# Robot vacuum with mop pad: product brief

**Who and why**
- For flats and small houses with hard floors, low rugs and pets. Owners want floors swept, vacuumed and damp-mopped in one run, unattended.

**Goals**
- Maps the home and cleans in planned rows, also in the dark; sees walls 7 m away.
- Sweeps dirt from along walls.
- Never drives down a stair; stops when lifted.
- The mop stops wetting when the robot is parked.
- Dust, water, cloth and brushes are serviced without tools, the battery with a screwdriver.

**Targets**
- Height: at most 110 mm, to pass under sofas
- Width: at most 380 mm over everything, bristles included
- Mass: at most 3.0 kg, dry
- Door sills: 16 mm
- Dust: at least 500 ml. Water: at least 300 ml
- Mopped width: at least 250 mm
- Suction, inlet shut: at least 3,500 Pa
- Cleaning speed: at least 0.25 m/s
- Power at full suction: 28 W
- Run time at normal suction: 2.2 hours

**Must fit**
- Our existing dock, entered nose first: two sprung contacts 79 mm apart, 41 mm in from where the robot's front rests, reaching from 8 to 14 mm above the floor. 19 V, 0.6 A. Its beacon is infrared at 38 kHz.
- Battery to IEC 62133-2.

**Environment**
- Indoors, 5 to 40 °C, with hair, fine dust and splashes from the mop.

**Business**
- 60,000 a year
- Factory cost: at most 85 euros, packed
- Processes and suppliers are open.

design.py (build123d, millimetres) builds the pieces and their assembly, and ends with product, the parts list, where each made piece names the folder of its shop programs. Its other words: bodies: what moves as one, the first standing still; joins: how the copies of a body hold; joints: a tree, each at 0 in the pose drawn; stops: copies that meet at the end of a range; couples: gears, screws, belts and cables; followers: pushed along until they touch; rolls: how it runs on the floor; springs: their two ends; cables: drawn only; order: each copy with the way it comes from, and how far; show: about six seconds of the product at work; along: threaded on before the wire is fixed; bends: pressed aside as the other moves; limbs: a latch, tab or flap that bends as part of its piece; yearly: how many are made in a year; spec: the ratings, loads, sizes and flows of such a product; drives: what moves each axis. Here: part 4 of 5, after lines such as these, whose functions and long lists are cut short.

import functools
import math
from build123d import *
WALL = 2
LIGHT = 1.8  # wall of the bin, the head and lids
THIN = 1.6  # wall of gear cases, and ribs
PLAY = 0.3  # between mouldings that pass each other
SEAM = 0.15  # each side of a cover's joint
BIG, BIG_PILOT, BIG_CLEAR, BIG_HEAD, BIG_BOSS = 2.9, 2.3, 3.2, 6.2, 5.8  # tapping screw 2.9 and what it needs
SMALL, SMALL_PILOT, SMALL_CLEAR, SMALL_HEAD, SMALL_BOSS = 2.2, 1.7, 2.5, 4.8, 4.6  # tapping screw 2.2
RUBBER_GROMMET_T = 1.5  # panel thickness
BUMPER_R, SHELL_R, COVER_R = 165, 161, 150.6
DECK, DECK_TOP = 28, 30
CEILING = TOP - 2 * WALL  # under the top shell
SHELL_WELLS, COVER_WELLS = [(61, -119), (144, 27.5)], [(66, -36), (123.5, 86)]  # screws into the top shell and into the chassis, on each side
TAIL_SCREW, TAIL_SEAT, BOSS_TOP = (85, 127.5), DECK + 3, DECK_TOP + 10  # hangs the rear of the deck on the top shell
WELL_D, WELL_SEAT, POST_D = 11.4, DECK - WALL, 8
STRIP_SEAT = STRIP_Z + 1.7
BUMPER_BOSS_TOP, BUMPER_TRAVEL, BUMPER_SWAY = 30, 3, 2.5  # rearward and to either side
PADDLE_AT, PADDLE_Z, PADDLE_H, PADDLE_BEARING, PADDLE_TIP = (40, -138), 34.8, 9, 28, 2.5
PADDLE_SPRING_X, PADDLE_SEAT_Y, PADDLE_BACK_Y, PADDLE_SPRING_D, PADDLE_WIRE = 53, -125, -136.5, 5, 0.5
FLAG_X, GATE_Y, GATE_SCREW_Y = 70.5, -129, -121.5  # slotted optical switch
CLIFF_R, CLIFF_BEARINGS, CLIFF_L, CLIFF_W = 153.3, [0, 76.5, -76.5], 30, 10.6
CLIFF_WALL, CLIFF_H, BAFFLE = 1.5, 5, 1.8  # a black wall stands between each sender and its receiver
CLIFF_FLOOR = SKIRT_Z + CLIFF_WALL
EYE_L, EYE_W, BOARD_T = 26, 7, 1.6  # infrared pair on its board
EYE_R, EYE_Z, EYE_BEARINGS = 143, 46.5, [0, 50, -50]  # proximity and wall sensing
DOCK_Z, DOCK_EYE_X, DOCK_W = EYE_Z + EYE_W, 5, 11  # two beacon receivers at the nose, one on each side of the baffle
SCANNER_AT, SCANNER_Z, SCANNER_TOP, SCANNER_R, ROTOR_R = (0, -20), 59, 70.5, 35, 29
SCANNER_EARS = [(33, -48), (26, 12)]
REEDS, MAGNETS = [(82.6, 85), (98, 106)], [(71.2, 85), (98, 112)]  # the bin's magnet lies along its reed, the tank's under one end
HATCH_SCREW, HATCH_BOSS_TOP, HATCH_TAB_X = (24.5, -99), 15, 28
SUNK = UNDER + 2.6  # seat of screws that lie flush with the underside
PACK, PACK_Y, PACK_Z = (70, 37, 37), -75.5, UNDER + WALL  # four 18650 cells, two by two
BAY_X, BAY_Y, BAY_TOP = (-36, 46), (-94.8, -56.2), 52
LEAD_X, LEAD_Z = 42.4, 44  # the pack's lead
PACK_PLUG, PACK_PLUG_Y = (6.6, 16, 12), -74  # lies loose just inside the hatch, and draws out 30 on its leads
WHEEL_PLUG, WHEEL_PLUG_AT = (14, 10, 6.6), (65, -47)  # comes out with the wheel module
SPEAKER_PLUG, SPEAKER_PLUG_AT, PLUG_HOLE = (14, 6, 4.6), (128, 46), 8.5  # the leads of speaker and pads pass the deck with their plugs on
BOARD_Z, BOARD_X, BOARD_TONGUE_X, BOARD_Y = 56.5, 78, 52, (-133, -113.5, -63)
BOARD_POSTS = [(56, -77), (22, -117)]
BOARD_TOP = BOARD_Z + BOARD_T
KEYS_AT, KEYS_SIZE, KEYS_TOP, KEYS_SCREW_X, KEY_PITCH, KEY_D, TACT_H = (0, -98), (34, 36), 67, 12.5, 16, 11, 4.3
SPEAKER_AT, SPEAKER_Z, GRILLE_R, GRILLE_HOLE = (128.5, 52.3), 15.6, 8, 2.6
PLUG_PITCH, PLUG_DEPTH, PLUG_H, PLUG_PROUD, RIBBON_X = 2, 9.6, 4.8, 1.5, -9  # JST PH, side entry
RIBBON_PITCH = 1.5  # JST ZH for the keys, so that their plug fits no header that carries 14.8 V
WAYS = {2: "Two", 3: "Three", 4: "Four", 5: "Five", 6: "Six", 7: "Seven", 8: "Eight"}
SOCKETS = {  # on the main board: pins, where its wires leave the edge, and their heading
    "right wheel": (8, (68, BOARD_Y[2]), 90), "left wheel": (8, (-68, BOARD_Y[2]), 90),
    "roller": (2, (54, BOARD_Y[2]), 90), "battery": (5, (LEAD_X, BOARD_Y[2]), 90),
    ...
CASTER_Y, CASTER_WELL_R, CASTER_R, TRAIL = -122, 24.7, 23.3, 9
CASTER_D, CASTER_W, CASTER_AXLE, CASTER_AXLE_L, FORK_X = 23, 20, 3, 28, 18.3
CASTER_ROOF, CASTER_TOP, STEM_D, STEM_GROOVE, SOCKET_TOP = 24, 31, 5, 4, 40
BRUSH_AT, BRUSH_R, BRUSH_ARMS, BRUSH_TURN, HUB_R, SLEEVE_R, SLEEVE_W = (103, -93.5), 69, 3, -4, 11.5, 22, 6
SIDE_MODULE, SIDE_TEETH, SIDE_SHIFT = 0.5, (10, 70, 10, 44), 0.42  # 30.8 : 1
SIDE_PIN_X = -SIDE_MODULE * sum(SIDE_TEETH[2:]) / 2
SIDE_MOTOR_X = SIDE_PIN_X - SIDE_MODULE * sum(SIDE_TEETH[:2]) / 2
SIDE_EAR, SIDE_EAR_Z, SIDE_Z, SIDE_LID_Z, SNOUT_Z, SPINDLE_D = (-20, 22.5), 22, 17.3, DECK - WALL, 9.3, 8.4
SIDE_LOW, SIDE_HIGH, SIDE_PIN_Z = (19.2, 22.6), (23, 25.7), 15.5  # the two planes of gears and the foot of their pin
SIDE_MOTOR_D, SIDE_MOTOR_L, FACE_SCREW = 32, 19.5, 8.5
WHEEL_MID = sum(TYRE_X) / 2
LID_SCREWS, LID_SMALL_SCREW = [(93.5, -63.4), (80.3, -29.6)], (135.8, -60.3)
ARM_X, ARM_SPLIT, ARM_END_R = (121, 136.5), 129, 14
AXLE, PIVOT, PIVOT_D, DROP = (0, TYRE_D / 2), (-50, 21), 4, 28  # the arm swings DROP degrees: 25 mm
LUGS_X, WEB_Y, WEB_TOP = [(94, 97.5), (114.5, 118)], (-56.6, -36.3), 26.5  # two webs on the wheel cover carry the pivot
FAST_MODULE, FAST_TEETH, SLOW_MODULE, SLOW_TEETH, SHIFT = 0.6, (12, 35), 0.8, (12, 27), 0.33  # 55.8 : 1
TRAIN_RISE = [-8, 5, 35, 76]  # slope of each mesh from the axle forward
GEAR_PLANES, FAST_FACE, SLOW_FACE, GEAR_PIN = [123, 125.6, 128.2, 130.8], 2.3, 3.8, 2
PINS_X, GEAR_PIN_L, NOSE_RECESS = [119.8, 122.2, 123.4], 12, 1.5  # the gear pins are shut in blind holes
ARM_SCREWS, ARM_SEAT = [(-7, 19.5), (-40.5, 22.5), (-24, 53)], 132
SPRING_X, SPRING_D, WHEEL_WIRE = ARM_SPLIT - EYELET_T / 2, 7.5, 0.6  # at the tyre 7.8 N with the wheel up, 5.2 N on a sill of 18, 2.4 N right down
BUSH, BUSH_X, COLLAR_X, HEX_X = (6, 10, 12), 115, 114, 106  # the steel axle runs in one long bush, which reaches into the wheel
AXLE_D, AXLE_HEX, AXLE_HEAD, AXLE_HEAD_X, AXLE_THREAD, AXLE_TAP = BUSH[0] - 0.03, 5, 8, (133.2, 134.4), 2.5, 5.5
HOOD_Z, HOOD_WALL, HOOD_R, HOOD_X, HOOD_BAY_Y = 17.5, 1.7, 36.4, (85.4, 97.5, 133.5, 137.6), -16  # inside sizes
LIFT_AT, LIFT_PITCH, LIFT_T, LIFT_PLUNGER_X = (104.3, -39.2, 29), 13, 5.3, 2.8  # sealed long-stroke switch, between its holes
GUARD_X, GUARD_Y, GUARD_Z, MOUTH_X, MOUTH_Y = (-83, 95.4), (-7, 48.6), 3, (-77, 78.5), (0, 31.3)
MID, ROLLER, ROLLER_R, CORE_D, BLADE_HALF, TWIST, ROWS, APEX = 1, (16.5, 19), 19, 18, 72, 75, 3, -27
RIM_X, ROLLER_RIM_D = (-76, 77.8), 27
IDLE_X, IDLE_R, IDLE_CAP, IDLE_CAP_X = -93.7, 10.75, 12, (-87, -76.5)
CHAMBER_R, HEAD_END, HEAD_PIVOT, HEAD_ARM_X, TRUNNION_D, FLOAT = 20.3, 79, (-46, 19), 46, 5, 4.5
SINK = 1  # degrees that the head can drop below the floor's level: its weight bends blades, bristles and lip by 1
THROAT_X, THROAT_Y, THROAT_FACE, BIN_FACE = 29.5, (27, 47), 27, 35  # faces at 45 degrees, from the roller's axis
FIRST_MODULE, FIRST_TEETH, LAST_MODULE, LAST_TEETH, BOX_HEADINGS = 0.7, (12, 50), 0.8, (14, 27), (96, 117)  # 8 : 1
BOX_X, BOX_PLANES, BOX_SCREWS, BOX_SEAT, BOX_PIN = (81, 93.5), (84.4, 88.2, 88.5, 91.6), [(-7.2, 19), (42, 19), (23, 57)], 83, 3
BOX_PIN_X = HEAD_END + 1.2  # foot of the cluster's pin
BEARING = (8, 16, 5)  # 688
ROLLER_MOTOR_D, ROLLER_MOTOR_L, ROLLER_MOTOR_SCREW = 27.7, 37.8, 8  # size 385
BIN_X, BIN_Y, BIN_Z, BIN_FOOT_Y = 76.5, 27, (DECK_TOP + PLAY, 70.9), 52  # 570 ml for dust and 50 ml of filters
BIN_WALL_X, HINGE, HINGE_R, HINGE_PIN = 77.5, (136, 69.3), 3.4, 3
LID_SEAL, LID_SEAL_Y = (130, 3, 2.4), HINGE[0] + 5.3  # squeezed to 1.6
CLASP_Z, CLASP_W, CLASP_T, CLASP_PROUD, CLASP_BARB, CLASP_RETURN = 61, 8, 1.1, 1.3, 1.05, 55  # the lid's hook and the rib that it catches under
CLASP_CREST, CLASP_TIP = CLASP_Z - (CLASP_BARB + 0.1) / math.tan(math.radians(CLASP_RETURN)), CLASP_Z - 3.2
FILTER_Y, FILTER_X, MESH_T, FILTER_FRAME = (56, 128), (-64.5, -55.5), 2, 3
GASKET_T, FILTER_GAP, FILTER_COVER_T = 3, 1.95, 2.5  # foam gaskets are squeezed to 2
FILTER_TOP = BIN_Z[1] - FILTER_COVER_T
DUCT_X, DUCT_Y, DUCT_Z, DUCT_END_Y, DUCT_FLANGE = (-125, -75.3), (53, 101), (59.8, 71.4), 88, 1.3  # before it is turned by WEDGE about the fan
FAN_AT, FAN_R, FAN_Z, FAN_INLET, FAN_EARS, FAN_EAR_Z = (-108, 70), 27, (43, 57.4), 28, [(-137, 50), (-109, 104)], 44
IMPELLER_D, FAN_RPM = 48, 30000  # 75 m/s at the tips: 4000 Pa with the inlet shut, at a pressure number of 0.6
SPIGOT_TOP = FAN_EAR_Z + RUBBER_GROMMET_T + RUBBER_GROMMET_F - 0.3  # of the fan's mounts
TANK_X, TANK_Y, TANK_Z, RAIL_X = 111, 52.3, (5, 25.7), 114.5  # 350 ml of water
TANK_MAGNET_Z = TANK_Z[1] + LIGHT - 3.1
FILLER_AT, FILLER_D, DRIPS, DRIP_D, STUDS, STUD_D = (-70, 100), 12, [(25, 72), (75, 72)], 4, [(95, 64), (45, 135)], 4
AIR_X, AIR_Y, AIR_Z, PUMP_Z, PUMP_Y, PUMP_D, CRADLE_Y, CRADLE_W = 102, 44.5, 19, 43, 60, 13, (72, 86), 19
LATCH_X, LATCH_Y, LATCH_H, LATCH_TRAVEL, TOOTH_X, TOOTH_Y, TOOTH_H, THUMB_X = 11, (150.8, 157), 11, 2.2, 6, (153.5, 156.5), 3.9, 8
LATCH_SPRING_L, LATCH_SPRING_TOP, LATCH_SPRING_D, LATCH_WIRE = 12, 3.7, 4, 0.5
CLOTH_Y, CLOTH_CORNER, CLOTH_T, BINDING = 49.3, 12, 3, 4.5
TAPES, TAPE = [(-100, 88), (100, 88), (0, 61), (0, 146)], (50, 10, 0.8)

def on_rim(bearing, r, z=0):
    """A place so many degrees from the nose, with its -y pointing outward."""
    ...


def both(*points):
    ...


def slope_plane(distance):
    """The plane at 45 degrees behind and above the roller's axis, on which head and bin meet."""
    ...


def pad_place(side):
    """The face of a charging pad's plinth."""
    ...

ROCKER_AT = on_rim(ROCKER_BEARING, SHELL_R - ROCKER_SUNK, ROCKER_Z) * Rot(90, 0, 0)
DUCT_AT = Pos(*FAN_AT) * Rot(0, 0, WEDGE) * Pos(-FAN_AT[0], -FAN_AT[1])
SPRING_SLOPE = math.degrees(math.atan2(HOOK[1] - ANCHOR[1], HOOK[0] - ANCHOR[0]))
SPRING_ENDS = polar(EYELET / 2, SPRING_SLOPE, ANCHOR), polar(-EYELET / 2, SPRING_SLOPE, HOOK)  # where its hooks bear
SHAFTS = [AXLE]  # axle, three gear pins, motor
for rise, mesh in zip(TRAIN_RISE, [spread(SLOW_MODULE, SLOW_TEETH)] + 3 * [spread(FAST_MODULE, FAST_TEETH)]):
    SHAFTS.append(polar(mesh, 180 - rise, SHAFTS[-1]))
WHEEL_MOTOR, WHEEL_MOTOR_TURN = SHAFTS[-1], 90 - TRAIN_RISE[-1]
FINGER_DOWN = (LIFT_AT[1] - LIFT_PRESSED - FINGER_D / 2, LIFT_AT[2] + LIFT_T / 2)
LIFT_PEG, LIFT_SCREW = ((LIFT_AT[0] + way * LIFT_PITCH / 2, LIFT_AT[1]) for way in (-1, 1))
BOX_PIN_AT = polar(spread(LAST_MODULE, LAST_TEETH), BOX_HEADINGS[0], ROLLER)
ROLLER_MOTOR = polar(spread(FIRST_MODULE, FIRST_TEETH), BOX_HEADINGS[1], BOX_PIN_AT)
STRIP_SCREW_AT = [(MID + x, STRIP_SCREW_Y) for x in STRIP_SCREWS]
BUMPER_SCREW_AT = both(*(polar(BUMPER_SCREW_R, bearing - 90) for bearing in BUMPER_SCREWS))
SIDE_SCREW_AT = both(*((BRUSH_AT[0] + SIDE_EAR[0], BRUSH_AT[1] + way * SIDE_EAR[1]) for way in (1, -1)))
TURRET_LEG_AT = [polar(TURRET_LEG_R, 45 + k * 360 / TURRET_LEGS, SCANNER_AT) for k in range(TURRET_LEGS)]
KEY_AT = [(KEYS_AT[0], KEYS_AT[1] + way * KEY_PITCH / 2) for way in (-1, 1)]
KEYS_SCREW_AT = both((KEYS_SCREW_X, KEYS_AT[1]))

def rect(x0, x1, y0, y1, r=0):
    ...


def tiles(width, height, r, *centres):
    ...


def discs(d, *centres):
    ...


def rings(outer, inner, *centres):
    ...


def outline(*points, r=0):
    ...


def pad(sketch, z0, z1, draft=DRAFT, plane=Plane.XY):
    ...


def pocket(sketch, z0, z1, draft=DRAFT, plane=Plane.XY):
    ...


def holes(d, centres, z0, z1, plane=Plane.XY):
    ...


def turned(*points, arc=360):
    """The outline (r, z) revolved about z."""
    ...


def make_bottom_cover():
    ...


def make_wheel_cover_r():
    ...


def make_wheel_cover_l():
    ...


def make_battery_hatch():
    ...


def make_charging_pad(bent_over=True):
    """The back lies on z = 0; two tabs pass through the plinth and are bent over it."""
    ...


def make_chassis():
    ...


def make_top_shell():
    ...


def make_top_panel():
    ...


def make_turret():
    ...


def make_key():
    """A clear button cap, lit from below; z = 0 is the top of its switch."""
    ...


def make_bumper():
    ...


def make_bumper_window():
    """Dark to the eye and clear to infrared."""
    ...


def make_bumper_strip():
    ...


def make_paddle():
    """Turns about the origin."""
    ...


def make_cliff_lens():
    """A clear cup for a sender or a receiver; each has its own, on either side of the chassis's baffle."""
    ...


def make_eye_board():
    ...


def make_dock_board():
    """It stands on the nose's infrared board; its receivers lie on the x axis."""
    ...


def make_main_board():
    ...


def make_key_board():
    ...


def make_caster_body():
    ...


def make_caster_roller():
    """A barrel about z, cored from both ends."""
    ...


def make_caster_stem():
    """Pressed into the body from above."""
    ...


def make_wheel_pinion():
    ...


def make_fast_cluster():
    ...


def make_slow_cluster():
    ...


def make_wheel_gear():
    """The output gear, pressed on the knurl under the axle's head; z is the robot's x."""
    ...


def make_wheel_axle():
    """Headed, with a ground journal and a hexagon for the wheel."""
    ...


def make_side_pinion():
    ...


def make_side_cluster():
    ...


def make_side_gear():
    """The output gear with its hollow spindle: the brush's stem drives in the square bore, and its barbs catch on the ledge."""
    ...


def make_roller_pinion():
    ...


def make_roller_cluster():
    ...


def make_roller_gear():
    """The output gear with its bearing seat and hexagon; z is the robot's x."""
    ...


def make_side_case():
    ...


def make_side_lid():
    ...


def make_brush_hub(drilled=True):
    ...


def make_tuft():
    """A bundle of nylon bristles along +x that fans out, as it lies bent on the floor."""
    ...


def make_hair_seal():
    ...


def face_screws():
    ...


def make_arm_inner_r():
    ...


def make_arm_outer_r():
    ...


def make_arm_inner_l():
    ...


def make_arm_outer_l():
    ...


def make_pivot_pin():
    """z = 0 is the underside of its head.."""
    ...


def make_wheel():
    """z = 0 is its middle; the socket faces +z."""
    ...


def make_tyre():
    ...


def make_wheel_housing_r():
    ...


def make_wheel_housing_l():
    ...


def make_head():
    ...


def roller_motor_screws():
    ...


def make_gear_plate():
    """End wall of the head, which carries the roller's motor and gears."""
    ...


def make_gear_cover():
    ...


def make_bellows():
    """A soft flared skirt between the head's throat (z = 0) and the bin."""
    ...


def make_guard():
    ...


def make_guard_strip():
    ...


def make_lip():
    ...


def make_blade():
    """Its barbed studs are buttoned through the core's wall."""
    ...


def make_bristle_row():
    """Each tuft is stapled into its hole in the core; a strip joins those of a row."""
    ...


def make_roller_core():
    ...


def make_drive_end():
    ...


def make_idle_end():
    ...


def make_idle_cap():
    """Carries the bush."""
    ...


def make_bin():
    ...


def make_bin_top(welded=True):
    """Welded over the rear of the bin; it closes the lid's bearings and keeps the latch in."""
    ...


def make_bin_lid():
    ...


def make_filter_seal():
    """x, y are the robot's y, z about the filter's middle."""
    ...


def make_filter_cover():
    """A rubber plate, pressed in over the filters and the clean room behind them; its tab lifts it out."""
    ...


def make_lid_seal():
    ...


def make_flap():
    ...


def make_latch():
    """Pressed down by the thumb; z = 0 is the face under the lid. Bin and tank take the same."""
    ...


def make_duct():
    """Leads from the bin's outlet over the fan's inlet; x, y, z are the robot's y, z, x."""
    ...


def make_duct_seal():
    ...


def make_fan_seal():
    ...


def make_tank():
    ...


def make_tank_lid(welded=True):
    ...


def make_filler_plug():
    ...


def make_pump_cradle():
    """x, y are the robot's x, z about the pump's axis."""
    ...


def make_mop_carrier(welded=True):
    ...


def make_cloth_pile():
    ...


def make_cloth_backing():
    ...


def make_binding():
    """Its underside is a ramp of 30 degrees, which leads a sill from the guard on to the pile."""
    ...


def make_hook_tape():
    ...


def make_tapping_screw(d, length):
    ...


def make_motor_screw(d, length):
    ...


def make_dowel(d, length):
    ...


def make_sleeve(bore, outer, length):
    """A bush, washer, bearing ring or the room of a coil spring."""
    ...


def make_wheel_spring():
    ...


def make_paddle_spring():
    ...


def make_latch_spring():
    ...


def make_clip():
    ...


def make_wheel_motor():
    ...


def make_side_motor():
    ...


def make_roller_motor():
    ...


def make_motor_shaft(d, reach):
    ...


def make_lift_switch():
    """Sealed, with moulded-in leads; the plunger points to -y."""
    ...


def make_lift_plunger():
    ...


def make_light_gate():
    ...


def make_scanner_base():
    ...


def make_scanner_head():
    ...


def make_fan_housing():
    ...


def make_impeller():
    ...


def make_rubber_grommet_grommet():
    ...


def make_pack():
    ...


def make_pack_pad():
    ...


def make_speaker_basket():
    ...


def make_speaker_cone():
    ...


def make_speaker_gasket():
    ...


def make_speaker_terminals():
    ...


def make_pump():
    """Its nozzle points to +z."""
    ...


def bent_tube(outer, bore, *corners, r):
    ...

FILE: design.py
def make_hose():
    return bent_tube(5.5, 3, (0, PUMP_Y - 0.5, PUMP_Z), (0, AIR_Y, PUMP_Z), (0, AIR_Y, DECK_TOP + 0.5), r=7)


def make_elbow():
    with BuildPart() as elbow:
        add(bent_tube(4, 2, (0, AIR_Y, DECK_TOP + 0.4), (0, AIR_Y, AIR_Z), (0, TANK_Y + 3, AIR_Z), r=3))
        pad(rings(3.3, 2, (0, AIR_Y)), DECK_TOP + 0.4, DECK_TOP + 5, 0)
        pad(rings(7, 2, (0, AIR_Y)), DECK, DECK - 1.5, 0)
    return elbow.part


def duckbill(hole, wall, bore, nose):
    """A silicone check valve that snaps into a hole; z = 0 is the wall's face at its mouth."""
    r = hole / 2 + 0.15
    with BuildPart() as valve:
        add(turned((bore / 2, -1), (r + 1, -1), (r + 1, 0), (r, 0), (r, wall), (r + 0.6, wall), (r, wall + 1), (1.2, wall + nose), (0.5, wall + nose), (bore / 2, wall + 1.2)))
    return valve.part


def make_air_valve():
    return duckbill(6.5, WALL + 0.1, 3.5, 6)


def make_drip_valve():
    return duckbill(DRIP_D, WALL, 1.6, 1.9)


def filter_frame(thickness, width):
    """x, y are the robot's y, z about the filter's middle."""
    length, height = FILTER_Y[1] - FILTER_Y[0] - 0.2, FILTER_TOP + SEAM - BIN_Z[0] - LIGHT
    pad(tiles(length, height, 1) - tiles(length - 2 * width, height - 2 * width, 0), 0, thickness, 0)
    return length - 2 * width, height - 2 * width


def make_fine_filter():
    thickness, pleats = FILTER_X[1] - FILTER_X[0] - 0.1, 16
    with BuildPart() as part:
        length, height = filter_frame(thickness, FILTER_FRAME)
        zigzag = [(length * (k / (2 * pleats) - 0.5), 1 + (thickness - 3) * (k % 2)) for k in range(2 * pleats + 1)]
        pad(outline(*zigzag, *((x, z + 1.2) for x, z in reversed(zigzag))), -height / 2, height / 2, 0, Plane.XZ)
    return part.part


def make_mesh_filter():
    with BuildPart() as part:
        length, height = filter_frame(MESH_T - 0.1, FILTER_FRAME)
        pad(tiles(length, height, 0), 0, 0.3, 0)
        pad(tiles(1.5, height, 0, *both((length / 6, 0))), 0, MESH_T - 0.1, 0)
    return part.part


def make_rocker():
    with BuildPart() as switch:
        pad(tiles(21, 15, 1), 0, 2, 0)
        pad(tiles(19, 12.7, 0), 0, -11, 0)
        pad(outline((-8.3, 2), (8.3, 2), (8.3, 5), (0, 3.1), (-8.3, 3.1)), -5, 5, 0, Plane.XZ)
        pad(tiles(0.8, 4.8, 0, *both((3.5, 0))), -11, -17, 0)
    return switch.part


def make_tact_switch():
    with BuildPart() as body:
        pad(tiles(6, 6, 0), 0, 3.5, 0)
        pad(tiles(1.6, 0.7, 0, *both((3.7, 2.25), (3.7, -2.25))), 0, 0.3, 0)
        holes(3.6, [(0, 0)], 3.5, 2.2)
    return body.part

def make_tact_button():
    with BuildPart() as button:
        pad(discs(3.5), 2.45, TACT_H, 0)
    return button.part


def make_socket(pins, pitch=PLUG_PITCH):
    """A keyed side-entry header with its crimped plug; the wires leave at the origin toward +x."""
    half = pitch * pins / 2 + 1
    with BuildPart() as socket:
        pad(rect(-PLUG_DEPTH, -2, -half, half), 0, PLUG_H, 0)
        pad(rect(-2, 0, -half + 0.1, half - 0.1), 0.3, PLUG_H - 0.3, 0)
        pocket(rect(-5, -2, -half + 2, half - 2), PLUG_H, PLUG_H - 0.6, 0)  # keyway
    return socket.part


def make_inline_plug(size):
    """A keyed wire-to-wire plug in its latching socket, about its middle."""
    x, y, z = size
    with BuildPart() as plug:
        pad(tiles(x, y, 0.5), -z / 2, z / 2, 0)
        pocket(tiles(x / 3, y / 3, 0), z / 2, z / 2 - 0.8, 0)  # latch window
    return plug.part


def make_reed():
    with BuildPart() as reed:
        pad(tiles(5, 16, 1), 0, 4, 0)
    return reed.part


def make_magnet():
    with BuildPart() as magnet:
        pad(discs(6), 0, 3, 0)
    return magnet.part


# ================================================================ where the copies stand
SIDES = (1, -1)  # of each pair, the first copy is on the right
ACROSS, OVER = Location(Plane.YZ), Rot(180, 0, 0)


def on_shaft(side, centre, x, turn=0):
    """A shaft across the robot through centre (y, z); z runs outward from x."""
    return ACROSS * Pos(*centre, side * x) * Rot(0, 0, turn) * (OVER if side < 0 else Rot())


def from_below(centres, z):
    return [Pos(x, y, z) * OVER for x, y in centres]


def from_above(centres, z):
    return [Pos(x, y, z) for x, y in centres]


def phases(first, meshes):
    """The turn of each shaft of a train, from its output back; a mesh is its heading and (pinion's, wheel's) teeth."""
    turns = [first]
    for heading, (small, big) in meshes:
        turns.append(heading + 180 - 180 / small - (turns[-1] - heading) * big / small)
    return turns


def side_drive(side):
    return Pos(side * BRUSH_AT[0], BRUSH_AT[1]) * Rot(0, 0, 90 - 90 * side)


def side_turns(side):
    return phases(side * BRUSH_TURN, [(180, SIDE_TEETH[2:]), (180, SIDE_TEETH[:2])])


def socket_place(name):
    _, at, heading = SOCKETS[name]
    return Pos(*at, BOARD_TOP) * Rot(0, 0, heading) * Pos(PLUG_PROUD, 0, 0)


def sockets_of(pins):
    return [name for name, socket in SOCKETS.items() if socket[0] == pins and name != "keys"]  # the keys' header has its own pitch


WHEEL_TURNS = phases(0, [(180 - rise, teeth) for rise, teeth in zip(TRAIN_RISE, [SLOW_TEETH] + 3 * [FAST_TEETH])])
ROLLER_TURN = APEX - 90 + TWIST / 2
ROLLER_TURNS = phases(ROLLER_TURN, zip(BOX_HEADINGS, (LAST_TEETH, FIRST_TEETH)))
ROLLER_AT = Pos(sum(RIM_X) / 2, *ROLLER)
CASTER_AXLE_AT = (CASTER_Y + TRAIL, CASTER_D / 2)
LATCH_TOPS = (BIN_Z[1], TANK_Z[1])
LATCH_MID = sum(LATCH_Y) / 2
FILTER_AT = (sum(FILTER_Y) / 2, (BIN_Z[0] + LIGHT + FILTER_TOP + SEAM) / 2)
FLAP_AT = Location(slope_plane(BIN_FACE + LIGHT)) * Pos(0, -LIGHT - 1, 0)
PADDLE_TOP = PADDLE_Z + PADDLE_H / 2 + PLAY
CLIFF_EYES = [on_rim(bearing, CLIFF_R, CLIFF_FLOOR + CLIFF_H + BOARD_T) * OVER for bearing in CLIFF_BEARINGS]
FRONT_EYES = [on_rim(bearing, EYE_R, EYE_Z) * Rot(90, 0, 0) for bearing in EYE_BEARINGS]
LIFT_SWITCHES = [Pos(side * LIFT_AT[0], LIFT_AT[1], FINGER_DOWN[1]) * Rot(0, 90 - 90 * side, 0) for side in SIDES]
WHEEL_PLUG_Z, SPEAKER_PLUG_Z, PACK_PLUG_Z = DECK_TOP + WHEEL_PLUG[2] / 2, DECK_TOP + SPEAKER_PLUG[2] / 2, PACK_Z + PACK_PLUG[2] / 2
BIN_MAGNET_AT = Pos(MAGNETS[0][0], MAGNETS[0][1] + 1.5, BIN_Z[0] + LIGHT + 3) * Rot(90, 0, 0)
SPEAKER_PLACE = Pos(*SPEAKER_AT, SPEAKER_Z) * OVER

if __name__ == "__main__":
    big_short, big_long = make_tapping_screw(BIG, 9.5), make_tapping_screw(BIG, 13)
    small_short, small_long = make_tapping_screw(SMALL, 6.5), make_tapping_screw(SMALL, 9.5)
    m2, m2_5 = make_motor_screw(2, 4), make_motor_screw(2.5, 5)
    charging_pad, paddle, lens, eye, key = make_charging_pad(), make_paddle(), make_cliff_lens(), make_eye_board(), make_key()
    side_case, side_lid, side_gear, side_cluster, side_pinion = make_side_case(), make_side_lid(), make_side_gear(), make_side_cluster(), make_side_pinion()
    hub, tuft, hair_seal, side_motor, side_shaft = make_brush_hub(), make_tuft(), make_hair_seal(), make_side_motor(), make_motor_shaft(2, 5.5)
    wheel, tyre, wheel_gear, slow, fast, wheel_pinion = make_wheel(), make_tyre(), make_wheel_gear(), make_slow_cluster(), make_fast_cluster(), make_wheel_pinion()
    wheel_motor, wheel_shaft, pivot_pin, gear_pin = make_wheel_motor(), make_motor_shaft(2, 5.7), make_pivot_pin(), make_dowel(GEAR_PIN, GEAR_PIN_L)
    blade, bristles, latch, drip_valve, tape = make_blade(), make_bristle_row(), make_latch(), make_drip_valve(), make_hook_tape()
    wheel_spring, paddle_spring, latch_spring = make_wheel_spring(), make_paddle_spring(), make_latch_spring()
    assembly = Compound(children=[
        Pos() * make_chassis(),  # Chassis-1
        Pos() * make_bottom_cover(),  # Bottom cover-1
        *[place * big_long for place in from_below(both(*SHELL_WELLS), WELL_SEAT) + from_below(both(TAIL_SCREW), TAIL_SEAT)],  # Shell screw
        *[place * big_long for place in from_below(both(*COVER_WELLS), WELL_SEAT)],  # Cover screw
        *[pad_place(side) * charging_pad for side in SIDES],  # Charging pad
        SPEAKER_PLACE * make_speaker_basket(),  # Speaker basket-1
        SPEAKER_PLACE * make_speaker_cone(),  # Speaker cone-1
        SPEAKER_PLACE * make_speaker_gasket(),  # Speaker gasket-1
        SPEAKER_PLACE * make_speaker_terminals(),  # Speaker terminals-1
        Pos(*SPEAKER_PLUG_AT, SPEAKER_PLUG_Z) * make_inline_plug(SPEAKER_PLUG),  # Speaker plug-1
        Pos() * make_top_shell(),  # Top shell-1
        Pos() * make_top_panel(),  # Top panel-1
        Pos() * make_turret(),  # Turret-1
        *[place * small_long for place in from_below(TURRET_LEG_AT, CEILING)],  # Turret screw
        ROCKER_AT * make_rocker(),  # Main switch-1
        # battery and boards
        Pos(0, PACK_Y, PACK_Z) * make_pack(),  # Battery-1
        Pos(LEAD_X, PACK_PLUG_Y, PACK_PLUG_Z) * make_inline_plug(PACK_PLUG),  # Battery plug-1
        Pos(0, PACK_Y, BAY_TOP - 4) * make_pack_pad(),  # Battery pad-1
        Pos() * make_battery_hatch(),  # Battery hatch-1
        *[place * big_short for place in from_below(both(HATCH_SCREW), SUNK)],  # Hatch screw
        Pos(0, 0, BOARD_Z) * make_main_board(),  # Main board-1
        *[place * big_short for place in from_above(both(*BOARD_POSTS), BOARD_TOP)],  # Board screw
        *[socket_place(name) * make_socket(2) for name in sockets_of(2)],  # Two-way socket
        *[socket_place(name) * make_socket(3) for name in sockets_of(3)],  # Three-way socket
        *[socket_place(name) * make_socket(4) for name in sockets_of(4)],  # Four-way socket
        *[socket_place(name) * make_socket(5) for name in sockets_of(5)],  # Five-way socket
        *[socket_place(name) * make_socket(6) for name in sockets_of(6)],  # Six-way socket
        *[socket_place(name) * make_socket(7) for name in sockets_of(7)],  # Seven-way socket
        *[socket_place(name) * make_socket(8) for name in sockets_of(8)],  # Eight-way socket
        socket_place("keys") * make_socket(4, RIBBON_PITCH),  # Keys socket-1
        Pos(*KEYS_AT, KEYS_TOP - BOARD_T) * make_key_board(),  # Key board-1
        *[place * small_short for place in from_below(KEYS_SCREW_AT, KEYS_TOP - BOARD_T)],  # Key board screw
        *[place * make_tact_switch() for place in from_above(KEY_AT, KEYS_TOP)],  # Key switch
        *[place * make_tact_button() for place in from_above(KEY_AT, KEYS_TOP)],  # Key plunger
        *[place * key for place in from_above(KEY_AT, KEYS_TOP + TACT_H)],  # Key
        # sensors
        *[on_rim(bearing, CLIFF_R, CLIFF_FLOOR) * Rot(0, 0, turn) * lens for turn in (0, 180) for bearing in CLIFF_BEARINGS],  # Cliff lens
        *[place * eye for place in CLIFF_EYES + FRONT_EYES],  # Infrared board
        on_rim(0, EYE_R, DOCK_Z) * Rot(90, 0, 0) * make_dock_board(),  # Dock board-1
        *[place * make_reed() for place in from_above(REEDS, DECK_TOP)],  # Reed switch
        Pos() * make_scanner_base(),  # Scanner base-1
        Pos(*SCANNER_AT) * make_scanner_head(),  # Scanner head-1
        *[place * big_short for place in from_above(both(*SCANNER_EARS), SCANNER_Z + WALL)],  # Scanner screw
        # bumper
        Pos() * make_bumper(),  # Bumper-1
        Pos() * make_bumper_window(),  # Bumper window-1
        Pos() * make_bumper_strip(),  # Bumper strip-1
        *[place * small_short for place in from_below(BUMPER_SCREW_AT, STRIP_SEAT)],  # Bumper screw
        *[Pos(side * PADDLE_AT[0], PADDLE_AT[1], PADDLE_Z) * Rot(0, 90 - 90 * side, 0) * paddle for side in SIDES],  # Paddle
        *[place * make_sleeve(2.7, 6, 0.5) for place in from_above(both(PADDLE_AT), PADDLE_TOP)],  # Paddle washer
        *[place * small_short for place in from_above(both(PADDLE_AT), PADDLE_TOP + 0.5)],  # Paddle screw
        *[Pos(side * PADDLE_SPRING_X, PADDLE_SEAT_Y, PADDLE_Z) * Rot(90, 0, 0) * paddle_spring for side in SIDES],  # Paddle spring
        *[place * make_light_gate() for place in from_above(both((FLAG_X, GATE_Y)), DECK_TOP)],  # Light gate
        *[place * small_short for place in from_above(both((FLAG_X, GATE_SCREW_Y)), DECK_TOP + 1.5)],  # Gate screw
        # caster
        Pos(0, CASTER_Y) * make_caster_body(),  # Caster body-1
        Pos(0, CASTER_Y, CASTER_ROOF) * make_caster_stem(),  # Caster stem-1
        Pos(0, CASTER_Y, SOCKET_TOP + SEAM + 0.02) * make_clip(),  # Caster clip-1
        on_shaft(1, CASTER_AXLE_AT, -CASTER_AXLE_L / 2) * make_dowel(CASTER_AXLE, CASTER_AXLE_L),  # Caster axle-1
        on_shaft(1, CASTER_AXLE_AT, 0) * make_caster_roller(),  # Caster roller-1
        # side brushes
        *[side_drive(side) * side_case for side in SIDES],  # Side gear case
        *[side_drive(side) * side_lid for side in SIDES],  # Side gear lid
        *[place * big_long for place in from_below(SIDE_SCREW_AT, SIDE_EAR_Z)],  # Side drive screw
        *[side_drive(side) * Pos(SIDE_MOTOR_X, 0, DECK) * OVER * Rot(0, 0, 90) * side_motor for side in SIDES],  # Side motor
        *[side_drive(side) * Pos(SIDE_MOTOR_X, 0, DECK) * OVER * side_shaft for side in SIDES],  # Side rotor
        *[side_drive(side) * Pos(SIDE_MOTOR_X, way * FACE_SCREW, SIDE_LID_Z) * OVER * m2 for way in (1, -1) for side in SIDES],  # Side motor screw
        *[side_drive(side) * Pos(SIDE_MOTOR_X, 0, SIDE_HIGH[0] - 0.6) * Rot(0, 0, side_turns(side)[2]) * side_pinion for side in SIDES],  # Side pinion
        *[side_drive(side) * Pos(SIDE_PIN_X, 0, SIDE_PIN_Z) * make_dowel(GEAR_PIN, 12) for side in SIDES],  # Side gear pin
        *[side_drive(side) * Pos(SIDE_PIN_X, 0, SIDE_HIGH[1]) * Rot(0, 0, side_turns(side)[1]) * OVER * side_cluster for side in SIDES],  # Side cluster
        *[side_drive(side) * Rot(0, 0, side * BRUSH_TURN) * side_gear for side in SIDES],  # Side gear
        *[side_drive(side) * Pos(0, 0, SNOUT_Z - 2) * hair_seal for side in SIDES],  # Hair seal
        *[side_drive(side) * Rot(0, 0, side * BRUSH_TURN) * hub for side in SIDES],  # Brush hub
        *[side_drive(side) * Rot(0, 0, side * BRUSH_TURN + k * 360 / BRUSH_ARMS) * tuft for k in range(BRUSH_ARMS) for side in SIDES],  # Tuft
        # drive wheels
        Pos() * make_wheel_cover_r(),  # Wheel cover R-1
        Pos() * make_wheel_cover_l(),  # Wheel cover L-1
        Pos() * make_wheel_housing_r(),  # Wheel housing R-1
        Pos() * make_wheel_housing_l(),  # Wheel housing L-1
        *[place * big_long for place in from_below(both(*LID_SCREWS), SUNK)],  # Module screw
        *[place * small_long for place in from_below(both(LID_SMALL_SCREW), HOOD_Z - 1.5)],  # Wheel cover screw
        ACROSS * make_arm_inner_r(),  # Inner arm half R-1
        ACROSS * make_arm_inner_l(),  # Inner arm half L-1
        ACROSS * make_arm_outer_r(),  # Outer arm half R-1
        ACROSS * make_arm_outer_l(),  # Outer arm half L-1
        *[on_shaft(side, at, ARM_SEAT) * small_long for at in ARM_SCREWS for side in SIDES],  # Arm screw
        *[on_shaft(side, PIVOT, LUGS_X[0][0]) * pivot_pin for side in SIDES],  # Pivot pin
        *[on_shaft(side, WHEEL_MOTOR, ARM_X[0], WHEEL_MOTOR_TURN) * wheel_motor for side in SIDES],  # Wheel motor
        *[on_shaft(side, WHEEL_MOTOR, ARM_X[0]) * wheel_shaft for side in SIDES],  # Wheel rotor
        *[on_shaft(side, at, ARM_X[0] + THIN) * m2 for at in face_screws() for side in SIDES],  # Wheel motor screw
        *[on_shaft(side, WHEEL_MOTOR, GEAR_PLANES[0] - PLAY, WHEEL_TURNS[4]) * wheel_pinion for side in SIDES],  # Wheel pinion
        *[on_shaft(side, SHAFTS[k], PINS_X[3 - k]) * gear_pin for k in (3, 2, 1) for side in SIDES],  # Wheel gear pin
        *[on_shaft(side, SHAFTS[k], GEAR_PLANES[3 - k], WHEEL_TURNS[k]) * fast for k in (3, 2) for side in SIDES],  # Fast cluster
        *[on_shaft(side, SHAFTS[1], GEAR_PLANES[2], WHEEL_TURNS[1]) * slow for side in SIDES],  # Slow cluster
        *[on_shaft(side, AXLE, 0) * wheel_gear for side in SIDES],  # Wheel gear
        *[on_shaft(side, AXLE, 0) * make_wheel_axle() for side in SIDES],  # Wheel axle
        *[on_shaft(side, AXLE, BUSH_X) * make_sleeve(*BUSH) for side in SIDES],  # Wheel bush
        *[on_shaft(side, AXLE, WHEEL_MID) * wheel for side in SIDES],  # Wheel
        *[on_shaft(side, AXLE, WHEEL_MID) * tyre for side in SIDES],  # Tyre
        *[on_shaft(side, AXLE, HEX_X - WALL) * OVER * make_motor_screw(AXLE_THREAD, 6) for side in SIDES],  # Wheel screw
        *[Pos(side * SPRING_X, *SPRING_ENDS[0]) * Rot(SPRING_SLOPE - 90, 0, 0) * wheel_spring for side in SIDES],  # Wheel spring
        *[place * make_lift_switch() for place in LIFT_SWITCHES],  # Lift switch
        *[place * make_lift_plunger() for place in LIFT_SWITCHES],  # Lift plunger
        *[place * big_long for place in from_above(both(LIFT_SCREW), LIFT_AT[2] + LIFT_T)],  # Lift switch screw
        *[place * make_inline_plug(WHEEL_PLUG) for place in from_above(both(WHEEL_PLUG_AT), WHEEL_PLUG_Z)],  # Wheel plug
        # roller head
        Pos() * make_head(),  # Head-1
        ACROSS * make_gear_plate(),  # Gear plate-1
        ACROSS * make_gear_cover(),  # Gear cover-1
        *[on_shaft(1, at, BOX_SEAT) * small_long for at in BOX_SCREWS[:2]],  # Gear plate screw
        on_shaft(1, BOX_SCREWS[2], BOX_SEAT) * small_short,  # Gear cover screw-1
        on_shaft(1, ROLLER_MOTOR, HEAD_END) * make_roller_motor(),  # Roller motor-1
        on_shaft(1, ROLLER_MOTOR, HEAD_END) * make_motor_shaft(2.3, 12),  # Roller rotor-1
        *[on_shaft(1, at, BOX_X[0] + 0.4) * m2_5 for at in roller_motor_screws()],  # Roller motor screw
        on_shaft(1, ROLLER_MOTOR, BOX_PLANES[3] - 5, ROLLER_TURNS[2]) * make_roller_pinion(),  # Roller pinion-1
        on_shaft(1, BOX_PIN_AT, BOX_PIN_X) * make_dowel(BOX_PIN, 14),  # Roller gear pin-1
        on_shaft(1, BOX_PIN_AT, BOX_PLANES[3], ROLLER_TURNS[1]) * OVER * make_roller_cluster(),  # Roller cluster-1
        on_shaft(1, ROLLER, 0, ROLLER_TURN) * make_roller_gear(),  # Roller gear-1
        on_shaft(1, ROLLER, HEAD_END) * make_sleeve(10.7, *BEARING[1:]),  # Bearing outer ring-1
        on_shaft(1, ROLLER, HEAD_END) * make_sleeve(BEARING[0], 10.6, BEARING[2]),  # Bearing inner ring-1
        Location(slope_plane(THROAT_FACE)) * make_bellows(),  # Bellows-1
        ROLLER_AT * Rot(ROLLER_TURN, 0, 0) * make_roller_core(),  # Roller core-1
        on_shaft(1, ROLLER, RIM_X[1], ROLLER_TURN) * OVER * make_drive_end(),  # Drive end-1
        on_shaft(1, ROLLER, RIM_X[0]) * make_idle_end(),  # Idle end-1
        on_shaft(1, ROLLER, RIM_X[0] - 8) * make_dowel(3, 16),  # Idle pin-1
        on_shaft(1, ROLLER, IDLE_CAP_X[1]) * OVER * make_idle_cap(),  # Idle cap-1
        on_shaft(1, ROLLER, IDLE_CAP_X[1]) * OVER * make_sleeve(3.03, 6, 6),  # Idle bush-1
        *[ROLLER_AT * Rot(ROLLER_TURN + k * 360 / ROWS, 0, 0) * blade for k in range(ROWS)],  # Blade
        *[ROLLER_AT * Rot(ROLLER_TURN + (k + 0.5) * 360 / ROWS, 0, 0) * bristles for k in range(ROWS)],  # Bristle row
        Pos() * make_guard(),  # Guard-1
        Pos() * make_guard_strip(),  # Guard strip-1
        Pos() * make_lip(),  # Lip-1
        *[place * small_short for place in from_below(STRIP_SCREW_AT, GUARD_Z + WALL)],  # Strip screw
        # bin and fan
        Pos() * make_bin(),  # Bin-1
        Pos() * make_bin_top(),  # Bin top-1
        Pos() * make_bin_lid(),  # Bin lid-1
        Pos(0, LID_SEAL_Y, BIN_Z[1] - LID_SEAL[2]) * make_lid_seal(),  # Lid seal-1
        FLAP_AT * make_flap(),  # Flap-1
        on_shaft(1, FILTER_AT, FILTER_X[0] + 0.05) * make_fine_filter(),  # Fine filter-1
        on_shaft(1, FILTER_AT, FILTER_X[1] + 0.05) * make_mesh_filter(),  # Mesh filter-1
        on_shaft(1, FILTER_AT, FILTER_X[0] + 0.05 - GASKET_T) * make_filter_seal(),  # Filter seal-1
        Pos(0, 0, FILTER_TOP) * make_filter_cover(),  # Filter cover-1
        *[Pos(0, 0, top) * latch for top in LATCH_TOPS],  # Latch
        *[Pos(0, LATCH_MID, top - LATCH_SPRING_TOP - LATCH_SPRING_L) * latch_spring for top in LATCH_TOPS],  # Latch spring
        *[place * make_magnet() for place in (BIN_MAGNET_AT, Pos(*MAGNETS[1], TANK_MAGNET_Z))],  # Magnet
        DUCT_AT * ACROSS * make_duct(),  # Duct-1
        DUCT_AT * on_shaft(1, (0, 0), DUCT_X[1]) * make_duct_seal(),  # Duct seal-1
        Pos(*FAN_AT, FAN_Z[1]) * make_fan_seal(),  # Fan seal-1
        Pos(*FAN_AT) * make_fan_housing(),  # Fan housing-1
        Pos(*FAN_AT) * make_impeller(),  # Impeller-1
        *[place * make_rubber_grommet_grommet() for place in from_above(FAN_EARS, FAN_EAR_Z + RUBBER_GROMMET_T)],  # Fan mount
        *[place * make_sleeve(2.7, 10, 0.8) for place in from_above(FAN_EARS, SPIGOT_TOP)],  # Fan washer
        *[place * small_short for place in from_above(FAN_EARS, SPIGOT_TOP + 0.8)],  # Fan screw
        # pump, tank and mop
        Pos(AIR_X, PUMP_Y, PUMP_Z) * Rot(90, 0, 0) * make_pump(),  # Air pump-1
        Pos(AIR_X, CRADLE_Y[1], PUMP_Z) * Rot(90, 0, 0) * make_pump_cradle(),  # Pump cradle-1
        Pos(AIR_X, 0) * make_hose(),  # Hose-1
        Pos(AIR_X, 0) * make_elbow(),  # Air elbow-1
        Pos() * make_tank(),  # Tank-1
        Pos() * make_tank_lid(),  # Tank lid-1
        Pos(*FILLER_AT, TANK_Z[1]) * make_filler_plug(),  # Filler plug-1
        Pos(AIR_X, TANK_Y, AIR_Z) * Rot(-90, 0, 0) * make_air_valve(),  # Air valve-1
        *[place * drip_valve for place in from_below(both(*DRIPS), TANK_Z[0] + WALL)],  # Drip valve
        Pos() * make_mop_carrier(),  # Mop carrier-1
        *[place * tape for place in from_above(TAPES, CLOTH_T)],  # Hook tape
        Pos() * make_cloth_pile(),  # Cloth pile-1
        Pos(0, 0, CLOTH_T - 1) * make_cloth_backing(),  # Cloth backing-1
        Pos() * make_binding(),  # Cloth binding-1
    ])


# ================================================================ the product
X, Y, Z = [1, 0, 0], [0, 1, 0], [0, 0, 1]
BELOW, AHEAD, LEFT = [0, 0, -1], [0, -1, 0], [-1, 0, 0]
HANDS = [("right", "R", 1, 1), ("left", "L", -1, 2)]  # word, letter, side, number of its first copy
SPEAKER = "small loudspeaker 28 x 5, 8 ohm, 0.5 W"
BLACK, GREY, WHITE = "#262626 plastic", "#3a3a3c plastic", "white plastic"


def copies(name, count, first=1, step=1):
    return [f"{name}-{first + k * step}" for k in range(count)]


def made(material, finish, *names, **more):
    return {name: {"folder": name.lower().replace(" ", "_"), "material": material, "finish": finish, **more} for name in names}


def bought(what, *names, **more):
    return {name: {"bought": what, **more} for name in names}


def motor(what, case, rotor, grams, pitch_radius, d, pitch):
    threads = [{"male": False, "d": d, "pitch": pitch, "from": [x, 0, 0], "to": [x, 0, -3]} for x in (pitch_radius, -pitch_radius)]
    return {case: {"bought": what, "finish": "zinc steel", "grams": grams, "threads": threads}, rotor: {"bought": what, "finish": "steel"}}


def put(names, way=None, travel=30, **more):
    return {"put": [names] if isinstance(names, str) else names, **({"from": way, "travel": travel} if way else {}), **more}


def aside(name, *steps):
    return {"group": name, "steps": list(steps)}


def hinge(name, on, at, axis, **more):
    return {"name": name, "type": "hinge", "on": on, "moves": name, "at": list(at), "axis": axis, **more}


def slide(name, on, at, axis, travel, **more):
    return {"name": name, "type": "slide", "on": on, "moves": name, "at": list(at), "axis": axis, "range": [0, travel], **more}


def train(shafts, teeth, gears):
    """Couples from the output back to the motor; teeth are (pinion's, wheel's)."""
    return [{"follows": shafts[k + 1], "drive": shafts[k], "ratio": -big / small, "between": [gears[k + 1], gears[k]]} for k, (small, big) in enumerate(teeth)]


pieces = {
    **made("ABS", BLACK, "Chassis", "Bottom cover", "Battery hatch", "Wheel cover R", "Wheel cover L", "Wheel housing R", "Wheel housing L",
           "Top shell", "Top panel", "Turret", "Bumper", "Bumper strip", "Side gear lid", "Inner arm half R", "Inner arm half L",
           "Outer arm half R", "Outer arm half L", "Head", "Gear plate", "Gear cover", "Guard", "Guard strip", "Roller core", "Drive end", "Idle end",
           "Idle cap", "Brush hub", "Duct", "Tank"),
    **made("ABS", BLACK, "Tank lid", "Mop carrier", set=True),  # the weld melts their ridges flat
    **made("ABS", "clear", "Bin top", set=True),
    **made("ABS", "clear", "Bin", "Bin lid"),
    **made("PC", "#120c0e plastic", "Bumper window", "Cliff lens"),
    **made("PC", "clear", "Key"),
    **made("acetal (POM)", BLACK, "Caster body", "Caster roller", "Paddle", "Latch"),
    **made("acetal (POM)", WHITE, "Wheel pinion", "Fast cluster", "Slow cluster", "Side pinion", "Side cluster", "Side gear", "Roller pinion", "Roller cluster"),

    **made("PA6", WHITE, "Wheel gear", "Roller gear"),
    **made("PA6", BLACK, "Wheel", "Side gear case"),
    **made("TPU", "black rubber", "Tyre"),
    **made("rubber EPDM", "black rubber", "Blade", "Lip", "Bellows", "Pump cradle", "Flap", "Filter cover"),
    **made("silicone", "grey rubber", "Filler plug"),
    **made("foam", "black rubber", "Battery pad", "Duct seal", "Fan seal", "Lid seal", "Filter seal"),
    **made("felt", "black felt", "Hair seal"),
    **made("fabric", "#7dbcf5 fabric", "Cloth pile", "Cloth backing"),
    **made("brass C260", "nickel", "Charging pad", set=True),
    **made("cold-heading steel C10C", "zinc steel", "Pivot pin", "Caster stem"),
    **made("spring steel", "steel", "Wheel spring", "Paddle spring"),
    **made("stainless steel 304", "steel", "Latch spring", "Wheel axle"),
    **made("FR4", "green plastic", "Main board", "Key board"),
    **made("FR4", "black plastic", "Infrared board", "Dock board"),
    **bought("TAPPING 2.9x13", "Shell screw", "Cover screw", "Side drive screw", "Module screw", "Lift switch screw", finish="blackened steel"),
    **bought("TAPPING 2.9x9.5", "Hatch screw", "Board screw", "Scanner screw"),
    **bought("TAPPING 2.2x9.5", "Turret screw", "Wheel cover screw", "Arm screw", "Gear plate screw"),
    **bought("TAPPING 2.2x6.5", "Key board screw", "Bumper screw", "Paddle screw", "Gate screw", "Gear cover screw", "Strip screw", "Fan screw"),
    # The motor and wheel screws carry a locking patch, which their standard's name leaves out
    **bought("ISO7045 M2x4", "Side motor screw", "Wheel motor screw"),
    **bought("ISO7045 M2.5x5", "Roller motor screw"),
    **bought("ISO7045 M2.5x6", "Wheel screw"),
    **bought("ISO7089 M2.5", "Paddle washer"),
    **bought("large washer 2.7 x 10 x 0.8", "Fan washer", finish="zinc steel", material="mild steel S235"),
    **bought("DIN6799 4", "Caster clip"),
    **bought("ISO2338 2x12", "Side gear pin", "Wheel gear pin"),
    **bought("ISO2338 3x14", "Roller gear pin"),
    **bought("half-grooved pin 3 x 16 to ISO 8745", "Idle pin", finish="steel", material="stainless steel 304"),  # its grooves are drawn plain
    **bought("ISO2338 3x28", "Caster axle"),
    **bought("BEARING 688", "Bearing outer ring", "Bearing inner ring"),
    **bought("MAGNET 6x3", "Magnet"),
    **bought("SWITCH rocker", "Main switch"),
    **bought("sintered bronze bush 6x10x12", "Wheel bush", finish="bronze", material="sintered bronze"),
    **bought("sintered bronze bush 3x6x6", "Idle bush", finish="bronze", material="sintered bronze"),
    **motor("brushed DC motor 370 with Hall encoder and knurled shaft, 12 V 4 W, 5500 rpm", "Wheel motor", "Wheel rotor", 55, FACE_SCREW, 2, 0.4),
    **motor("brushed DC motor 500 with knurled shaft, 12 V 1.5 W, 5600 rpm", "Side motor", "Side rotor", 45, FACE_SCREW, 2, 0.4),
    **motor("small brushed DC motor 385 with knurled shaft, 12 V 8 W, 9500 rpm", "Roller motor", "Roller rotor", 75, ROLLER_MOTOR_SCREW, 2.5, 0.45),
    **bought("brushless fan motor with driver and volute, 14.8 V 15 W, 30000 rpm, 4000 Pa", "Fan housing", finish=BLACK, grams=100),
    **bought("brushless fan motor with driver and volute, 14.8 V 15 W, 30000 rpm, 4000 Pa", "Impeller", finish=WHITE, grams=15),
    **bought("laser scanner with spin motor, 5 V 2 W, 8 m", "Scanner base", finish=BLACK, grams=115),
    **bought("laser scanner with spin motor, 5 V 2 W, 8 m", "Scanner head", finish=BLACK, grams=55),
    **bought("lithium-ion battery pack 14.8 V 3000 mAh with protection board and thermistor", "Battery", finish="blue plastic", grams=200),
    **bought(SPEAKER, "Speaker basket", material="zinc steel", finish="zinc steel", grams=5.2),
    **bought(SPEAKER, "Speaker cone", material="paper or polyester film", finish="black", grams=0.16, flexible=True),
    **bought(SPEAKER, "Speaker gasket", material="grey board", finish="grey", grams=0.08),
    **bought(SPEAKER, "Speaker terminals", material="epoxy board with solder pads", finish="green", grams=0.03),
    **bought("diaphragm air pump, 5 V 0.5 W", "Air pump", finish="zinc steel", grams=14),  # draws room air and presses it into the tank
    **bought("sealed long-stroke microswitch with leads, 13.3 x 6.5 x 5.3, 12 V 0.1 A", "Lift switch", "Lift plunger", finish=BLACK, material="PA6"),
    **bought("tact switch 6 x 6 x 4.3", "Key switch", "Key plunger", finish=BLACK, grams=0.15),
    **bought("slotted optical switch with lead, 3.3 V", "Light gate", finish=BLACK, grams=1),
    **bought("cased reed switch with lead, 0.1 A", "Reed switch", finish=BLACK, grams=1),
    **{f"{word}-way socket": {"bought": f"JST PH {pins}-way header with its plug, 2 A", "finish": WHITE, "grams": 0.15 * pins} for pins, word in WAYS.items()},
    **bought("JST ZH 4-way header with its plug, 1 A", "Keys socket", finish=WHITE, grams=0.4),
    **bought("wire-to-wire plug and socket, five ways, 5 A", "Battery plug", finish=WHITE, grams=1.5),
    **bought("wire-to-wire plug and socket, eight ways, 2 A", "Wheel plug", finish=WHITE, grams=1.2),
    **bought("wire-to-wire plug and socket, two ways, 2 A", "Speaker plug", finish=WHITE, grams=0.4),
    **bought("rubber grommet for an 8 mm hole, 8 x 5, 1.5 mm panel", "Fan mount", finish="black rubber", material="rubber", grams=0.5, flexible=True),
    **bought("silicone hose 3 x 5.5", "Hose", finish="clear", material="silicone", tube=5.5),
    **bought("barbed bulkhead elbow 3 mm", "Air elbow", finish=WHITE, material="PP"),
    **bought("silicone duckbill valve 6.5", "Air valve", finish="grey rubber", material="silicone"),
    **bought("silicone duckbill valve 4", "Drip valve", finish="grey rubber", material="silicone"),
    **bought("pleated H11 filter in a moulded frame, 72 x 36 x 9", "Fine filter", finish=WHITE, material="ABS", grams=9),
    **bought("mesh filter 72 x 36 x 2", "Mesh filter", finish=GREY, material="PP", grams=2),
    **bought("nylon bristle tuft, 0.2 mm filament", "Tuft", finish=GREY, material="PA6", flexible=True, grams=0.4),
    **bought("nylon bristle tufts with their staples, 0.25 mm filament", "Bristle row", finish=BLACK, material="PA6", flexible=True, grams=2.5),
    **bought("self-adhesive hook tape 10 mm", "Hook tape", finish=BLACK, material="fabric"),
    **bought("knitted binding tape 12 mm", "Cloth binding", finish="#8fc4f7 fabric", material="fabric"),
}

bodies = {
    "frame": ["Chassis-1"],
    "bumper": ["Bumper-1", "Bumper window-1", "Bumper strip-1", *copies("Bumper screw", 8)],
    "caster": ["Caster body-1", "Caster stem-1", "Caster clip-1", "Caster axle-1"],
    "caster roller": ["Caster roller-1"],
    "head": ["Head-1", "Gear plate-1", "Gear cover-1", *copies("Gear plate screw", 2), "Gear cover screw-1", "Roller motor-1", *copies("Roller motor screw", 2),
             "Roller gear pin-1", "Bearing outer ring-1", "Bellows-1", "Idle cap-1", "Idle bush-1", "Guard-1", "Guard strip-1", "Lip-1", *copies("Strip screw", 4)],
    "roller": ["Roller gear-1", "Bearing inner ring-1", "Roller core-1", "Drive end-1", "Idle end-1", "Idle pin-1", *copies("Blade", ROWS), *copies("Bristle row", ROWS)],
    "roller cluster": ["Roller cluster-1"],
    "roller rotor": ["Roller rotor-1", "Roller pinion-1"],
    "scanner": ["Scanner head-1"],
    "fan": ["Impeller-1"],
    "bin": ["Bin-1", "Bin top-1", "Lid seal-1", "Flap-1", "Fine filter-1", "Mesh filter-1", "Filter seal-1", "Filter cover-1", "Magnet-1", "Latch spring-1"],
    "bin lid": ["Bin lid-1"],
    "bin latch": ["Latch-1"],
    "tank": ["Tank-1", "Tank lid-1", "Filler plug-1", "Air valve-1", *copies("Drip valve", 4), "Magnet-2", "Latch spring-2", "Mop carrier-1",
             *copies("Hook tape", 4), "Cloth pile-1", "Cloth backing-1", "Cloth binding-1"],
    "tank latch": ["Latch-2"],
    "start key": ["Key-1", "Key plunger-1"],
    "home key": ["Key-2", "Key plunger-2"],
}

socket_copies = [name for pins, word in WAYS.items() for name in copies(f"{word}-way socket", len(sockets_of(pins)))] + ["Keys socket-1"]
joins = [
    ["Top panel-1", "Top shell-1", "glue"], ["Main switch-1", "Top shell-1", "snap"], ["Speaker gasket-1", "Bottom cover-1", "glue"], ["Battery pad-1", "Chassis-1", "glue"],
    *[[name, "Bottom cover-1", "stake"] for name in copies("Charging pad", 2)],  # their two tabs are bent over
    *[[name, "Main board-1", "solder"] for name in socket_copies],
    *[[name, "Key board-1", "solder"] for name in copies("Key switch", 2)],
    *[[name, "Chassis-1", "glue"] for name in [*copies("Cliff lens", 6), *copies("Infrared board", 3, 4), "Dock board-1"]],
    *[[board, lens, "glue"] for board, lens in zip(2 * copies("Infrared board", 3), copies("Cliff lens", 6))],
    *[[name, "Chassis-1", "glue"] for name in copies("Reed switch", 2)],
    ["Battery plug-1", "Battery hatch-1", "rests"],
    *[[name, "Chassis-1", "rests"] for name in [*copies("Wheel plug", 2), "Speaker plug-1"]],
    ["Bumper window-1", "Bumper-1", "glue"],
    # Caster stem, pivot pins, wheel axles and motor shafts are knurled where they are pressed in, and drawn plain
    ["Caster stem-1", "Caster body-1", "press"], ["Caster axle-1", "Caster body-1", "snap"],
    ["Roller pinion-1", "Roller rotor-1", "press"], ["Roller gear pin-1", "Gear plate-1", "press"], ["Bearing outer ring-1", "Gear plate-1", "press"],
    ["Roller gear-1", "Bearing inner ring-1", "press"], ["Bellows-1", "Head-1", "glue"], ["Guard-1", "Head-1", "snap"], ["Idle bush-1", "Idle cap-1", "press"],
    ["Idle pin-1", "Idle end-1", "press"],
    *[[name, "Roller core-1", "glue"] for name in ("Drive end-1", "Idle end-1")],
    *[[name, "Roller core-1", "snap"] for name in copies("Blade", ROWS)], *[[name, "Roller core-1", "press"] for name in copies("Bristle row", ROWS)],
    # Bin top, tank lid and mop carrier are welded by ultrasound
    ["Bin top-1", "Bin-1", "weld"], ["Lid seal-1", "Bin top-1", "glue"], ["Flap-1", "Bin-1", "glue"], ["Magnet-1", "Bin-1", "glue"],
    ["Filter seal-1", "Fine filter-1", "glue"], ["Filter cover-1", "Bin-1", "press"],
    ["Duct seal-1", "Duct-1", "glue"], ["Fan seal-1", "Fan housing-1", "glue"],
    ["Air pump-1", "Pump cradle-1", "press"], ["Pump cradle-1", "Chassis-1", "press"],
    ["Hose-1", "Air pump-1", "press"], ["Hose-1", "Air elbow-1", "press"],
    ["Tank lid-1", "Tank-1", "weld"], ["Magnet-2", "Tank lid-1", "glue"], ["Filler plug-1", "Tank lid-1", "press"], ["Mop carrier-1", "Tank-1", "weld"],
    *[[name, "Tank-1", "press"] for name in ["Air valve-1", *copies("Drip valve", 4)]],  # each is buttoned in, with a bead on either side of the wall
    *[[name, "Mop carrier-1", "glue"] for name in copies("Hook tape", 4)],
    ["Cloth pile-1", "Cloth backing-1", "sew"], ["Cloth binding-1", "Cloth backing-1", "sew"],
    ["Cloth backing-1", "Hook tape-3", "sew"],  # hook and loop on all four tapes: the cloth is pulled off to wash
]

PULL_OUT, CLASP_BEND = 140, 6.3
joints = [
    slide("bumper", "frame", (0, -BUMPER_R, DECK), Y, BUMPER_TRAVEL, holds_by="load"),  # it floats, and also gives BUMPER_SWAY to either side
    hinge("caster", "frame", (0, CASTER_Y, CASTER_TOP), Z),
    hinge("caster roller", "caster", (0, *CASTER_AXLE_AT), X),
    hinge("head", "frame", (0, *HEAD_PIVOT), X, range=[-SINK, FLOAT], holds_by="load", lifted=True),  # the floor carries it
    hinge("roller", "head", (0, *ROLLER), X),
    hinge("roller cluster", "head", (BOX_PLANES[2], *BOX_PIN_AT), X),
    hinge("roller rotor", "head", (HEAD_END, *ROLLER_MOTOR), X),
    hinge("scanner", "frame", (*SCANNER_AT, SCANNER_TOP), Z),
    hinge("fan", "frame", (*FAN_AT, FAN_Z[0]), Z),
    slide("bin", "frame", (0, LATCH_MID, DECK_TOP), Y, PULL_OUT, comes_out=True, after={"bin latch": LATCH_TRAVEL}),
    slide("bin latch", "bin", (0, LATCH_MID, BIN_Z[1]), BELOW, LATCH_TRAVEL),
    hinge("bin lid", "bin", (0, *HINGE), LEFT, range=[0, 90], holds_by="hand", after={"bin latch": LATCH_TRAVEL, "bin": PULL_OUT, "lid catch": CLASP_BEND}),
    slide("tank", "frame", (0, LATCH_MID, TANK_Z[1]), Y, PULL_OUT, comes_out=True, after={"tank latch": LATCH_TRAVEL}),
    slide("tank latch", "tank", (0, LATCH_MID, TANK_Z[1]), BELOW, LATCH_TRAVEL),
    *[slide(name, "frame", (*at, KEYS_TOP), BELOW, 0.25) for name, at in zip(("start key", "home key"), KEY_AT)],
]
stops = [
    {"joint": "bumper", "at": 0, "between": ["Bumper strip-1", "Chassis-1"]}, {"joint": "bumper", "at": BUMPER_TRAVEL, "between": ["Bumper strip-1", "Chassis-1"]},
    {"joint": "head", "at": -SINK, "between": ["Head-1", "Bottom cover-1"]}, {"joint": "head", "at": FLOAT, "between": ["Head-1", "Chassis-1"]},
    {"joint": "bin lid", "at": 90, "between": ["Bin lid-1", "Bin-1"]},
]
limbs = [{"name": "lid catch", "of": "Bin lid-1", "box": [[-CLASP_W / 2 - 0.5, BIN_Y - 4, CLASP_TIP - 0.1], [CLASP_W / 2 + 0.5, BIN_Y, BIN_Z[1] - 0.2]],
          "at": [0, BIN_Y - CLASP_PROUD - 0.1 - CLASP_T / 2, BIN_Z[1]], "axis": LEFT, "range": [0, CLASP_BEND]}]
couples = train(["roller", "roller cluster", "roller rotor"], [LAST_TEETH, FIRST_TEETH], ["Roller gear-1", "Roller cluster-1", "Roller pinion-1"])
followers = []
# A coil spring is drawn as the tube that it fills, without the wheel springs' hooks
springs = [{"copy": f"Latch spring-{k}", "from": [body, [0, LATCH_MID, top - LATCH_SPRING_TOP - LATCH_SPRING_L]], "to": [f"{body} latch", [0, LATCH_MID, top - LATCH_SPRING_TOP]]}
           for k, body, top in zip((1, 2), ("bin", "tank"), LATCH_TOPS)]
drives = [
    {"joint": "roller", "by": ["Roller motor-1", "Roller rotor-1"], "rated": 0.05, "peak": 0.2, "speed": 7200},
    {"joint": "scanner", "by": ["Scanner base-1", "Scanner head-1"], "rated": 0.003, "peak": 0.01, "speed": 1800},
    {"joint": "fan", "by": ["Fan housing-1", "Impeller-1"], "rated": 0.004, "peak": 0.008, "speed": 6 * FAN_RPM},
]
modules = []
